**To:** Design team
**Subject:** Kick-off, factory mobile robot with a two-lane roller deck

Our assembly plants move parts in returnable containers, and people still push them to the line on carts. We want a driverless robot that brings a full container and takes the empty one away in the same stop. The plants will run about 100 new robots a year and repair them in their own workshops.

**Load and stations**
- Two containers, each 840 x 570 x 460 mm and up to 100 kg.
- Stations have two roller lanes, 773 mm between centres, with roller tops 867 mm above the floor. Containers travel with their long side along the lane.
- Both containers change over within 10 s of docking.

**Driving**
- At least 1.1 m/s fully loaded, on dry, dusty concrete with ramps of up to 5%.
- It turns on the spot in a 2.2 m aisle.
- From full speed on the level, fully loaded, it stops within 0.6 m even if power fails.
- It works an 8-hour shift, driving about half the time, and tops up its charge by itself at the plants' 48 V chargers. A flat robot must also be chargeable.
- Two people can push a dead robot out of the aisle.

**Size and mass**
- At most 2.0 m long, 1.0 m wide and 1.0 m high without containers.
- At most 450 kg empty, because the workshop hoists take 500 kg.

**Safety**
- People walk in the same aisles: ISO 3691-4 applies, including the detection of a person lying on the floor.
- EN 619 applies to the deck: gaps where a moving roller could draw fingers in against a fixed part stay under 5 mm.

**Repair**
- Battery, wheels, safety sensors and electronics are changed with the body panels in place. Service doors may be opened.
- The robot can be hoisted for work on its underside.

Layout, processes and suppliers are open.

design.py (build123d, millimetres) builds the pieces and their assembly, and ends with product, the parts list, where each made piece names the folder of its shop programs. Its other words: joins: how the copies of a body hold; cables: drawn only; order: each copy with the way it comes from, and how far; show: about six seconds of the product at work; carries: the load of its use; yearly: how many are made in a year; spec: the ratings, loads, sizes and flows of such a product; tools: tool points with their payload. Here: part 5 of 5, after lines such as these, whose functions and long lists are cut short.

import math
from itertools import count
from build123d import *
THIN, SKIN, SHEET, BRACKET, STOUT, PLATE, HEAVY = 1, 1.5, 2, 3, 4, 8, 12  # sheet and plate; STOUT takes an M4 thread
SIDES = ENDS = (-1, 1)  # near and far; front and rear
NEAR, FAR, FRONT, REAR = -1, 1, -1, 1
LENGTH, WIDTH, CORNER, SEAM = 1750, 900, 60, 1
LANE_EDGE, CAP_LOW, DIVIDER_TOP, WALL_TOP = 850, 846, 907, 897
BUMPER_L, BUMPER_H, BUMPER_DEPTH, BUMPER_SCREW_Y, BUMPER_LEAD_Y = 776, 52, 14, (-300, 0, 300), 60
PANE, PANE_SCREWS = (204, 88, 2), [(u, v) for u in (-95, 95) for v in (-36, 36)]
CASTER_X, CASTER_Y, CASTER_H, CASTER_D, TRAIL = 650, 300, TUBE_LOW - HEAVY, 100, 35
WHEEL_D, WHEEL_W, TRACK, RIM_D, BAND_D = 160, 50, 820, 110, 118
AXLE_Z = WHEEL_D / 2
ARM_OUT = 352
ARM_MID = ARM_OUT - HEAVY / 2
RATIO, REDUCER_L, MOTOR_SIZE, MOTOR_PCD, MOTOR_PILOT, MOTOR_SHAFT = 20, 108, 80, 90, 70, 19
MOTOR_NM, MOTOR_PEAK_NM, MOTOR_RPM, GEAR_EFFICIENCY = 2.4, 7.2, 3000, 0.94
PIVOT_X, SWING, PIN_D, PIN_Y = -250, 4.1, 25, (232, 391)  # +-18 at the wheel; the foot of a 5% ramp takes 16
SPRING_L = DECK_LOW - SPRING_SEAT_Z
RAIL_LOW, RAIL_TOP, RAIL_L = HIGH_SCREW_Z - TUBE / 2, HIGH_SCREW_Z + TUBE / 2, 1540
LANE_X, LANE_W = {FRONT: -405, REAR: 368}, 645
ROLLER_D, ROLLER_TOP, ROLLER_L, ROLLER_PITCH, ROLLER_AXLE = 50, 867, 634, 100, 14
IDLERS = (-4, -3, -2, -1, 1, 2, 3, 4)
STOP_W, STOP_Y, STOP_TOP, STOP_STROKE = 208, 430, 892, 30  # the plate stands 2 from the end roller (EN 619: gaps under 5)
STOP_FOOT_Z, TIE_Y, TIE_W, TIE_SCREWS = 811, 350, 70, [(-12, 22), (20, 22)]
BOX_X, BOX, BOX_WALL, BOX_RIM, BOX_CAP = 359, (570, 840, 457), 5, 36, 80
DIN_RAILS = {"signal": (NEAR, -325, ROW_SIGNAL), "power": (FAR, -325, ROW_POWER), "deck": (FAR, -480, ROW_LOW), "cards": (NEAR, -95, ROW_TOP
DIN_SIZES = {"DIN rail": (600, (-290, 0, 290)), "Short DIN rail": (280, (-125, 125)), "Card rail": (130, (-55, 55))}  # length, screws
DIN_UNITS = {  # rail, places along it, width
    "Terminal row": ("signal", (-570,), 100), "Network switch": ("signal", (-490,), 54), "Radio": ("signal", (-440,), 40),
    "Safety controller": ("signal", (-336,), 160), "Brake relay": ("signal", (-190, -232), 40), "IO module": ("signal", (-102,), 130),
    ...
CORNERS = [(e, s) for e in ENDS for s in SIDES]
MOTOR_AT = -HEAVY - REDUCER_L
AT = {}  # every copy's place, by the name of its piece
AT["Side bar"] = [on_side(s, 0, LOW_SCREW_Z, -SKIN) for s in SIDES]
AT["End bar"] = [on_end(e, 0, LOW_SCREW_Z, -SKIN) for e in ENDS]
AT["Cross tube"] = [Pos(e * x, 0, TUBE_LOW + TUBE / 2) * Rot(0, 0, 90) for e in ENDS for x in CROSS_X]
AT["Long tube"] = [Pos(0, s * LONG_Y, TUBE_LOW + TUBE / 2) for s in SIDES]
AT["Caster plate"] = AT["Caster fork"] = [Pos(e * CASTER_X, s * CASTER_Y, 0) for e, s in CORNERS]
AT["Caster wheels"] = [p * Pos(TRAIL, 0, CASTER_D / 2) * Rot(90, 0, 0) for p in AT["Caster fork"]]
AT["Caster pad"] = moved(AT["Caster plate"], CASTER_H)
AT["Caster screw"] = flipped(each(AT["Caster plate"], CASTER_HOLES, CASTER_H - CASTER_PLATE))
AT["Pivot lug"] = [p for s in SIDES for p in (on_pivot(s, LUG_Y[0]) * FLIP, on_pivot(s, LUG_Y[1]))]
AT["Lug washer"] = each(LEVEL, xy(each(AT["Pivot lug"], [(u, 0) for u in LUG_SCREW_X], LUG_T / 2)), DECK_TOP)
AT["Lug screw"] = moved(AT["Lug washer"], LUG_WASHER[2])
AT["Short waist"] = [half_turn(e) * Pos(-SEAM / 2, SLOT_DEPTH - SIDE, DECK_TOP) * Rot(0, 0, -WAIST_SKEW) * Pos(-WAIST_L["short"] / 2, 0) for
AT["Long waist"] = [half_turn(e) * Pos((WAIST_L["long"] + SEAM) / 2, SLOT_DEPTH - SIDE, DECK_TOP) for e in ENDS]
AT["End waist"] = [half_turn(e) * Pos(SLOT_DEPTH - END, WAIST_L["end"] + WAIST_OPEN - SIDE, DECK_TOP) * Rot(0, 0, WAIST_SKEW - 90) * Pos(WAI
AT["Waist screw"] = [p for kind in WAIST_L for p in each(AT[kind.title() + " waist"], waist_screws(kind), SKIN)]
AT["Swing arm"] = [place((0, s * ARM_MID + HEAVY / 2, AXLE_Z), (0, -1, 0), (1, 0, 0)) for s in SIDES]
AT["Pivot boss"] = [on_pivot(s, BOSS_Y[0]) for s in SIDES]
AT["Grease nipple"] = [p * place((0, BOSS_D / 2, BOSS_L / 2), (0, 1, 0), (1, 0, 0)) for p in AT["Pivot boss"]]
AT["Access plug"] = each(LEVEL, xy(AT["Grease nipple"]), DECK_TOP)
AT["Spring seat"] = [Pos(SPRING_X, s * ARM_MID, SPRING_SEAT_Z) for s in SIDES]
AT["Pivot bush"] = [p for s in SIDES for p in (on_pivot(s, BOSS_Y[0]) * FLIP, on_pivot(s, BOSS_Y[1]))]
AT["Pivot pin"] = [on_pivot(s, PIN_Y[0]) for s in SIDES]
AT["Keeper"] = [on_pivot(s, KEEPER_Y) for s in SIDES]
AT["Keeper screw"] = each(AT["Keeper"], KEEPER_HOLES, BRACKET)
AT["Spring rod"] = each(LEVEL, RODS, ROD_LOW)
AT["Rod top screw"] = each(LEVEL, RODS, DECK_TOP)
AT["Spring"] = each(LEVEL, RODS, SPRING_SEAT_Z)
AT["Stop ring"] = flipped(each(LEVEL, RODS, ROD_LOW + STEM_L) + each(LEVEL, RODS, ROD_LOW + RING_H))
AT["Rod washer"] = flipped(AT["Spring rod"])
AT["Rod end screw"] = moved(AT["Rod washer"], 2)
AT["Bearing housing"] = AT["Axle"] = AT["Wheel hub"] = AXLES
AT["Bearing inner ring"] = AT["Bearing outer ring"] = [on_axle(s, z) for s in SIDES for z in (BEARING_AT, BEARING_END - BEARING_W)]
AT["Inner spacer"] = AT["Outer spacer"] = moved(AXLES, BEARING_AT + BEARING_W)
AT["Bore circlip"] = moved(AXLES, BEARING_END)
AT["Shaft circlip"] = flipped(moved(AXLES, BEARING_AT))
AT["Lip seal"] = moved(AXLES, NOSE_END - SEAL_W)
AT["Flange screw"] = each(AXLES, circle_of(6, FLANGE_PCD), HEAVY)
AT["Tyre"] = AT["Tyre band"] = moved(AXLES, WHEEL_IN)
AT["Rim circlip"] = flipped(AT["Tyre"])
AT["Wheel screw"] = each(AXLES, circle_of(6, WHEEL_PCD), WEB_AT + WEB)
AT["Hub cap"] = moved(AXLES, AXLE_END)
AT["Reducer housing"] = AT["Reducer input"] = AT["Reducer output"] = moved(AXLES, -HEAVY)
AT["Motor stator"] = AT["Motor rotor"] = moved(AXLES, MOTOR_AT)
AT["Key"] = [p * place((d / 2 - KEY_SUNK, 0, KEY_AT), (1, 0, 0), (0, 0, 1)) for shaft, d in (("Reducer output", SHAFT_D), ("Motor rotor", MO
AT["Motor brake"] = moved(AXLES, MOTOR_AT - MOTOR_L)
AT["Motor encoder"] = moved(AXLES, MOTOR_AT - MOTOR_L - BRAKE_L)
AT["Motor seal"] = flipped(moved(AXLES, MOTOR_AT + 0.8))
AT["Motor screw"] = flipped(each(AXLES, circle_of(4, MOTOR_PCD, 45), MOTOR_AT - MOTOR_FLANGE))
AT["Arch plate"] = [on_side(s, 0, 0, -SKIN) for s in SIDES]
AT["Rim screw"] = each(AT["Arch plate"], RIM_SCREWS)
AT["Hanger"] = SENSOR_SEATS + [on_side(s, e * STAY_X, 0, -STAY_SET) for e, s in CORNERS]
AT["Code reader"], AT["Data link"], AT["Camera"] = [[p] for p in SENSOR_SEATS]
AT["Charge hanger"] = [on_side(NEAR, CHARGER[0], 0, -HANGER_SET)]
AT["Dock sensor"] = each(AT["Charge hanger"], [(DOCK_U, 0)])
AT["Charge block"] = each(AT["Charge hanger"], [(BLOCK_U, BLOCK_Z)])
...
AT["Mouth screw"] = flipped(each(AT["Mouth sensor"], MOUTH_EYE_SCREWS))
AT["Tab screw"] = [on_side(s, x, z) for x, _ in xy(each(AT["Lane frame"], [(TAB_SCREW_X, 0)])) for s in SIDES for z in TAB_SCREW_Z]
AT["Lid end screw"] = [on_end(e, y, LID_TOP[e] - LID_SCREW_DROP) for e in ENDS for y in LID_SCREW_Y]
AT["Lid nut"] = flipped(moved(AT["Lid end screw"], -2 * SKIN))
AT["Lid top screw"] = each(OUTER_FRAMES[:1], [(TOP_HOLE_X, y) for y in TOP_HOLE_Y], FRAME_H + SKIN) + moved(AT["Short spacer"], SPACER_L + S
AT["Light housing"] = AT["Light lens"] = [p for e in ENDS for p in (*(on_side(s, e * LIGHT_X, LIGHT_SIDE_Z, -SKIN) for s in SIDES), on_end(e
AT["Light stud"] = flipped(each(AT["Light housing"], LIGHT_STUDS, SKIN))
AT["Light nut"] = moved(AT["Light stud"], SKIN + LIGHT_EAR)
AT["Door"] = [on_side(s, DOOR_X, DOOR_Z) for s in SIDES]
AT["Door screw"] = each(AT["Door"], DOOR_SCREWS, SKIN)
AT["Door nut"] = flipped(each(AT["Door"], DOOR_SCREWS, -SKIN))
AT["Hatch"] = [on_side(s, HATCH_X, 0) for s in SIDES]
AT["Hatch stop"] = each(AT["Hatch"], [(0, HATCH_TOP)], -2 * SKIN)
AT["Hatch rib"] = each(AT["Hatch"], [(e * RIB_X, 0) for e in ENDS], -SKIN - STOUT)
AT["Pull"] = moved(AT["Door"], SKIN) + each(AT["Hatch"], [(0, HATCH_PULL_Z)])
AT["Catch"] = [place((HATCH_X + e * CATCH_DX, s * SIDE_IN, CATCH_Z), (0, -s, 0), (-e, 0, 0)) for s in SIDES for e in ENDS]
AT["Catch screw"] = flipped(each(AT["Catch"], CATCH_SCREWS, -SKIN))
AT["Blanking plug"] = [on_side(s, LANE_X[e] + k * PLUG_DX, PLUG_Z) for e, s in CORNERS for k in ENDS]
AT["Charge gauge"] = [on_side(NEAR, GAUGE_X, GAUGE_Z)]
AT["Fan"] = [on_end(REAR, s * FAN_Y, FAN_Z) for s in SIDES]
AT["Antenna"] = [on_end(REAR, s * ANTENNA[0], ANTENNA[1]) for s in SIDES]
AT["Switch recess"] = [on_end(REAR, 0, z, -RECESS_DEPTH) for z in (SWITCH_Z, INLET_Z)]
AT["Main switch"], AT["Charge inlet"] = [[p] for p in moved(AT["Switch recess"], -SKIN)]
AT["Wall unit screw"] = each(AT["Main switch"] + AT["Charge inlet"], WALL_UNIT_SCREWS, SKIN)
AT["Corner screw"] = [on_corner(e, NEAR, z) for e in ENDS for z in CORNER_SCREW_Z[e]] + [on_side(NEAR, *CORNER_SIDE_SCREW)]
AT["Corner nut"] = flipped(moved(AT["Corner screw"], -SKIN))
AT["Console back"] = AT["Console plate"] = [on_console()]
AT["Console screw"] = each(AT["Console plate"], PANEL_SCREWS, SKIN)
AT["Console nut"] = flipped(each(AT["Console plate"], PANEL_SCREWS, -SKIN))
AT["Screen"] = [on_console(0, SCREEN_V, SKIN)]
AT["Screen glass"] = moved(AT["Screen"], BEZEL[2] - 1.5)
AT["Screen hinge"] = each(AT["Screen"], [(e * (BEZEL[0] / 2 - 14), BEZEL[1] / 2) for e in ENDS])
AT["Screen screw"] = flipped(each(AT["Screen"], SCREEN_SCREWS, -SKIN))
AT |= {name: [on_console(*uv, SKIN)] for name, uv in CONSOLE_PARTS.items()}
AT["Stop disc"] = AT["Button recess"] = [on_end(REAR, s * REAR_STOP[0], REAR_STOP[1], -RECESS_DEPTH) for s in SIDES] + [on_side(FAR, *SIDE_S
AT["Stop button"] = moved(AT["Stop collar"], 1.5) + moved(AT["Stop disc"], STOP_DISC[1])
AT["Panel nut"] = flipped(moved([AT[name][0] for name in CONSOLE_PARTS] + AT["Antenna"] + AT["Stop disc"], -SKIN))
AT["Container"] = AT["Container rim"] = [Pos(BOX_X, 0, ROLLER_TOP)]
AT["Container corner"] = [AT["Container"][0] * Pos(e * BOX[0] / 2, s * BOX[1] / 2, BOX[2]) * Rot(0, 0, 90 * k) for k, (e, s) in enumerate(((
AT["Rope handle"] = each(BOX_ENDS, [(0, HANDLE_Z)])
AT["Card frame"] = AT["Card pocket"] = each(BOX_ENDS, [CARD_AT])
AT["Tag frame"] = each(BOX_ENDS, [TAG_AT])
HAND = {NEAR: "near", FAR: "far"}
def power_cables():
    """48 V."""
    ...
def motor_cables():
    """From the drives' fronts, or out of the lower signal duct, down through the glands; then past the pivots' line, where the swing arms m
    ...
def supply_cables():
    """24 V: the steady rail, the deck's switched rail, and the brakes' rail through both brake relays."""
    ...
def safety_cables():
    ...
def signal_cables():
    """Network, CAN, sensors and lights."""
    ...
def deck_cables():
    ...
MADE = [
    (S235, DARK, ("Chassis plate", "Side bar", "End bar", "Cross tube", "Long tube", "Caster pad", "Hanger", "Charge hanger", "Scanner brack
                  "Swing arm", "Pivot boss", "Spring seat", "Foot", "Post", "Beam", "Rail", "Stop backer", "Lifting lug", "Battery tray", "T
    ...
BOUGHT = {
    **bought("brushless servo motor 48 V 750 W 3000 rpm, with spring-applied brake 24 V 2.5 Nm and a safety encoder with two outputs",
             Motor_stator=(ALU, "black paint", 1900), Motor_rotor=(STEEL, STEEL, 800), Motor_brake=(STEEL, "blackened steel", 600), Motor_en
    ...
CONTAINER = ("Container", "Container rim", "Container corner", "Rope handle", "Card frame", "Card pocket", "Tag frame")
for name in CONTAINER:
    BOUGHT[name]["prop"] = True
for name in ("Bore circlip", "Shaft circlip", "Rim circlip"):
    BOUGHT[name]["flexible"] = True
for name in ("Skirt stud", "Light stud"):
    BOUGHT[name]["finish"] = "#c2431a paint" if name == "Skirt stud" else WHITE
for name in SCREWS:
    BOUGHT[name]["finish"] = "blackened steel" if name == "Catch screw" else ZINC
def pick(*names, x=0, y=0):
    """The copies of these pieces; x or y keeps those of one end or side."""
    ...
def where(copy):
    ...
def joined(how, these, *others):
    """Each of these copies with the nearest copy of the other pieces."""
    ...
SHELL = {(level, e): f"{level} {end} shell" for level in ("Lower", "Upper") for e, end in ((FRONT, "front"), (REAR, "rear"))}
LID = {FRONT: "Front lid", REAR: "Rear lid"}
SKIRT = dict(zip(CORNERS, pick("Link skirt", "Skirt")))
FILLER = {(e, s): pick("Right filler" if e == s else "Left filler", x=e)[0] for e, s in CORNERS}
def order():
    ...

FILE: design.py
def joins():
    plate = lambda *names: joined("weld", pick(*names), "Chassis plate")
    out = plate("Side bar", "End bar", "Cross tube", "Long tube")  # MIG, stitched
    out += [[pad, tube, "weld"] for e in ENDS for pad in pick("Caster pad", x=e) for tube in pick("Cross tube", x=e)]
    out += joined("weld", pick("Pivot boss", "Spring seat"), "Swing arm") + joined("weld", pick("Foot"), "Post") + joined("weld", pick("Post"), "Beam") + joined("weld", pick("Stop backer", "Lifting lug"), "Rail")
    out += [[beam, rail, "weld"] for beam in pick("Beam") for rail in pick("Rail")]
    out += joined("weld", pick("Console back", "Seam strip"), SHELL["Upper", FRONT]) + joined("weld", pick("Hatch stop", "Button recess", "Switch recess"), SHELL["Upper", REAR])  # spot welds
    out += joined("weld", pick("Hatch rib"), "Hatch") + joined("weld", pick("Tray bearer"), "Battery tray") + joined("weld", pick("Mouth strip"), "Divider cover")
    presses = (("Dowel", "Chassis plate"), ("Pivot bush", "Pivot boss"), ("Stop ring", "Spring rod"), ("Tie nut", "Lane tie"), ("Lip seal", "Bearing housing"),
               ("Bearing inner ring", "Axle"), ("Hub cap", "Axle"), ("Tyre band", "Wheel hub"), ("Battery nut", "Battery tray"), ("Standoff", "Electrical plate"),
               ("Plate nut", "Electrical plate"), ("Link nut", SHELL["Lower", FRONT]), ("Door nut", SHELL["Upper", FRONT]), ("Console nut", "Console back"),
               ("Loom nut", "Loom tray"), ("Coupler nut", "Battery tray"), ("Pane nut", SHELL["Lower", FRONT]))
    out += [pair for a, b in presses for pair in joined("press", pick(a), b)]
    nuts, in_rails, in_posts = pick("Small rivet nut"), len(AT["High shell screw"]), len(AT["Post screw"])  # rivet nuts are upset behind the tube's wall, not pressed
    out += joined("press", pick("Large rivet nut") + nuts[:in_rails], "Rail") + joined("press", nuts[in_rails:-in_posts], "Beam") + joined("press", nuts[-in_posts:], "Post")
    for e in ENDS:
        out += joined("press", pick("Lid nut", x=e), LID[e]) + joined("press", pick("Light stud", "Corner nut", "Ledge standoff", x=e), SHELL["Upper", e]) + joined("snap", pick("Blanking plug", x=e), SHELL["Upper", e])
    out += [[part, host[e, s], "press"] for name, host in (("Skirt stud", SKIRT), ("Filler nut", FILLER)) for e, s in CORNERS for part in pick(name, x=e, y=s)]
    snaps = (("Bore circlip", "Bearing housing"), ("Shaft circlip", "Axle"), ("Rim circlip", "Wheel hub"), ("Cable clip", "Lane pan"), ("Finger guard", "Lane frame"),
             *((name, "Chassis plate") for name in ("Grommet", "Access plug", "Floor clip")), *((name, SHELL["Upper", REAR]) for name in ("Fan", "Charge gauge")))
    out += [pair for a, b in snaps for pair in joined("snap", pick(a), b)] + joined("snap", pick("Pull"), "Door", "Hatch")
    rails = dict(zip(DIN_RAILS, pick(*DIN_SIZES)))
    out += [[unit, rails[rail], "snap"] for name, (rail, *_) in DIN_UNITS.items() for unit in pick(name)]
    return out + joined("magnet", pick("Catch"), "Hatch")


def mechanism():
    """Bodies, joints, and what drives and couples them."""
    bodies, joints, couples, drives, stops, springs, wheels = {"frame": []}, [], [], [], [], [], []

    def joint(name, kind, on, parts, at, axis, **more):
        bodies[name] = parts
        joints.append({"name": name, "type": kind, "on": on, "moves": name, "at": list(at), "axis": axis, **more})

    for s in SIDES:
        arm, wheel, rotor = (f"{HAND[s]} {what}" for what in ("arm", "wheel", "rotor"))
        one = lambda *names: pick(*names, y=s)
        output_key, motor_key = one("Key")
        joint(arm, "hinge", "frame", one("Swing arm", "Pivot boss", "Spring seat", "Pivot bush", "Grease nipple", "Bearing housing", "Bearing outer ring", "Outer spacer", "Bore circlip", "Lip seal", "Flange screw",
                                         "Reducer housing", "Motor stator", "Motor brake", "Motor encoder", "Motor seal", "Motor screw"),
              (PIVOT_X, s * ARM_MID, AXLE_Z), [0, 1, 0], range=[-SWING, SWING], holds_by="load")
        joint(wheel, "hinge", arm, one("Axle", "Bearing inner ring", "Inner spacer", "Shaft circlip", "Wheel hub", "Tyre band", "Tyre", "Rim circlip", "Wheel screw", "Hub cap", "Reducer output") + [output_key], (0, s * TRACK / 2, AXLE_Z), [0, -1, 0])
        joint(rotor, "hinge", arm, one("Motor rotor", "Reducer input") + [motor_key], (0, s * (ARM_OUT + MOTOR_AT), AXLE_Z), [0, -1, 0])
        couples.append({"follows": rotor, "drive": wheel, "ratio": RATIO, "between": one("Reducer input", "Reducer output"), "unit": True})
        drives.append({"joint": wheel, "by": one("Motor stator", "Motor rotor"), "rated": round(MOTOR_NM * RATIO * GEAR_EFFICIENCY), "peak": round(MOTOR_PEAK_NM * RATIO * GEAR_EFFICIENCY),
                       "speed": 6 * MOTOR_RPM / RATIO, "brake": True})
        stops += [{"joint": arm, "at": at, "between": [*one("Spring seat"), ring]} for at, ring in zip((-SWING, SWING), one("Stop ring")[::2])]
        springs += [{"copy": c, "from": ["frame", list(where(c).position + Vector(0, 0, SPRING_L))], "to": [arm, list(where(c).position)]} for c in one("Spring")]
        wheels.append([wheel, *one("Tyre")])
    for k, (fork, rims) in enumerate(zip(pick("Caster fork"), pick("Caster wheels")), 1):
        joint(f"caster {k}", "hinge", "frame", [fork], where(fork).position + Vector(0, 0, CASTER_H - 16), [0, 0, 1])
        joint(f"caster wheel {k}", "hinge", f"caster {k}", [rims], where(rims).position, [0, -1, 0])
        wheels.append([f"caster wheel {k}", rims])
    for e, lane in ((FRONT, "front"), (REAR, "rear")):
        tubes = dict(zip((*IDLERS, 0), pick("Roller tube", "Motor roller tube", x=e)))
        roller = {k: f"{lane} roller {k - IDLERS[0] + 1}" if k else f"{lane} lane" for k in tubes}
        for k in sorted(tubes, key=abs):
            joint(roller[k], "hinge", "frame", [tubes[k]], where(tubes[k]).position, [1, 0, 0])
        for k, belt in zip(range(IDLERS[0], IDLERS[-1]), pick("Belt", x=e)):
            driver, driven = sorted((k, k + 1), key=abs)
            couples.append({"follows": roller[driven], "drive": roller[driver], "between": [tubes[driven], tubes[driver]], "belt": belt})
        drives.append({"joint": roller[0], "by": pick("Roller motor", "Motor roller tube", x=e), "rated": 5, "peak": 10, "speed": 460, "brake": True})
        for s in SIDES:
            stop, one = f"{lane} {HAND[s]} stop", lambda *names: pick(*names, x=e, y=s)
            joint(stop, "slide", "frame", one("Stop plate", "Guide rod", "Stop screw", "Actuator rod"), (LANE_X[e], s * TIE_Y, RAIL_TOP), [0, 0, 1], range=[-STOP_STROKE, 0])
            drives.append({"joint": stop, "by": one("Actuator case", "Actuator rod"), "rated": 60, "peak": 60, "speed": 30, "brake": True})  # its lead screw locks itself
    joint("container", "slide", "frame", pick(*CONTAINER), (BOX_X, 0, ROLLER_TOP), [0, NEAR, 0], range=[0, WIDTH], loose=True, after={"rear near stop": -STOP_STROKE})
    return {"bodies": bodies, "joints": joints, "couples": couples, "drives": drives, "stops": stops, "springs": springs, "rolls": {"along": [FRONT, 0, 0], "wheels": wheels}}


LANE_LOAD = 100  # kg in each lane
STOPS = [f"{lane} {hand} stop" for lane in ("front", "rear") for hand in HAND.values()]
product = {
    "name": "Factory mobile robot with a two-lane roller deck",
    "yearly": 100,

    "pieces": {**{name: {"folder": name.lower().replace(" ", "_"), "material": material, "finish": finish} for material, finish, names in MADE for name in names}, **BOUGHT},
    **mechanism(),
    "joins": joins(),
    "tools": [{"on": axle, "at": list(where(axle).position + Vector(0, 0, ROLLER_D / 2)), "payload_kg": LANE_LOAD} for axle in pick("Roller motor")],
    "carries": [{"on": pick("Roller tube", "Motor roller tube", x=e), "newtons": 9.81 * LANE_LOAD} for e in ENDS],
    # 48 V, 60 Ah: battery with its own 100 A fuse, coupler, main switch, 63 A breaker, plus bar (16 mm2). All returns go to the minus bar.
    # The charging inlet (10 mm2, 50 A) lies on the battery's side of the main switch, behind its own 60 A fuse: it charges a flat or locked-off robot, and feeds nothing past the open switch.
    # From the plus bar: contactors 1 and 2 in series feed both servo drives (10 mm2, 20 A each, 55 A peak); the precharge relay bridges contactor 2 with 22 ohm for 0.5 s before it closes;
    #   contactor 3 leads to the charging contacts (10 mm2, 35 A), and drops with the main switch's auxiliary contact, so that the dock cannot keep the bar live;
    #   the converter takes 11 A through a 20 A fuse (4 mm2).
    # 24 V steady, 8 A from the converter (4 mm2) to the terminal row, which has a fuse for each of its 12 users (grey, two cores): computer, screen, switch, radio,
    #   safety controller, IO module, light board, two fans, the logic of both servo drives, and the brake unit.
    # 24 V switched, 6 A and 12 A peak from the converter (4 mm2) through two deck contactors in series to the fuse block: both roller cards, each with its motor roller,
    #   and the stop driver with the four stop actuators. The IO module only gives them commands.
    # 24 V for the brakes, 1 A: from the brake unit through brake relays 1 and 2 in series, each of which breaks both poles, and by its own lead to each motor's brake.
    #   The coils have no other feed (ISO 3691-4, PL d, category 3): one welded relay or stuck output leaves the other to close both brakes, and bars the next start.
    # Each servo drive: 4 x 4 mm2 to its motor (orange), one encoder channel (green), and safe torque off from the safety controller (yellow).
    # Safety controller: four stop buttons, two bumpers, two scanners, four hatch contacts, key (two channels), three buttons, the inlet's pilot, the main switch's contact,
    #   four stop sensors, four mouth sensors, and each motor's second encoder channel, by which it watches the speed and picks the scanners' fields.
    #   It holds the coils of all five contactors, both brake relays and the precharge relay, and reads their mirror contacts.
    #   A stop opens contactors 1 and 2, both deck contactors and both brake relays, and takes the drives' torque: all eight drives are dead, and the brakes close.
    #   It allows travel only with all four stops up and all four mouth beams clear. A box is run against the raised stop at the lane's other end, 14 clear of the one that then rises.
    # Brake release: the key's third contact only starts the brake unit's battery, which feeds the safety controller's second supply input in a dead robot. With the key at release and
    #   reset pressed, the controller closes the brake relays for two minutes, with the contactors open; a stop button, a bumper or a speed over 0.3 m/s opens them.
    # IO module: six lane sensors, code reader, data link, docking sensor, gyroscope, sounder and battery gauge.
    # Switch (green): computer, safety controller, IO module, radio with two antennas, both scanners, screen, camera, service socket.
    # CAN from the computer: both servo drives, the battery's protection, and the light board with six light bars of 0.25 A each.
    # Each cable to a sensor, switch or unit holds its supply, return and signal cores in one sheath.
    "cables": power_cables() + motor_cables() + supply_cables() + safety_cables() + signal_cables() + deck_cables(),
    "order": order(),
    "show": [
        {"light": True, "seconds": 0.2},
        {"move": {"roll": 700}, "seconds": 1.2},
        {"move": dict.fromkeys(STOPS, -STOP_STROKE), "seconds": 1},
        {"move": {"rear lane": 720, "container": 2 * math.pi * ROLLER_D, "front lane": -720}, "seconds": 1.6},
        {"move": {"rear lane": 0, "container": 0, "front lane": 0}, "seconds": 1.6},
        {"move": dict.fromkeys(STOPS, 0), "seconds": 1},
        {"move": {"roll": 600, **{f"caster {k + 1}": 180 for k in range(len(CORNERS))}}, "seconds": 0.5},
        {"move": {"roll": 0}, "seconds": 1},
    ],
    # Size and mass are without the container. The mass is an estimate.
    "spec": {"size": [LENGTH + 2 * BUMPER_DEPTH, WIDTH + 2 * (SHEET + PANE[2]), DIVIDER_TOP], "grams": 350000, "volts": 48, "run_hours": 8},
}
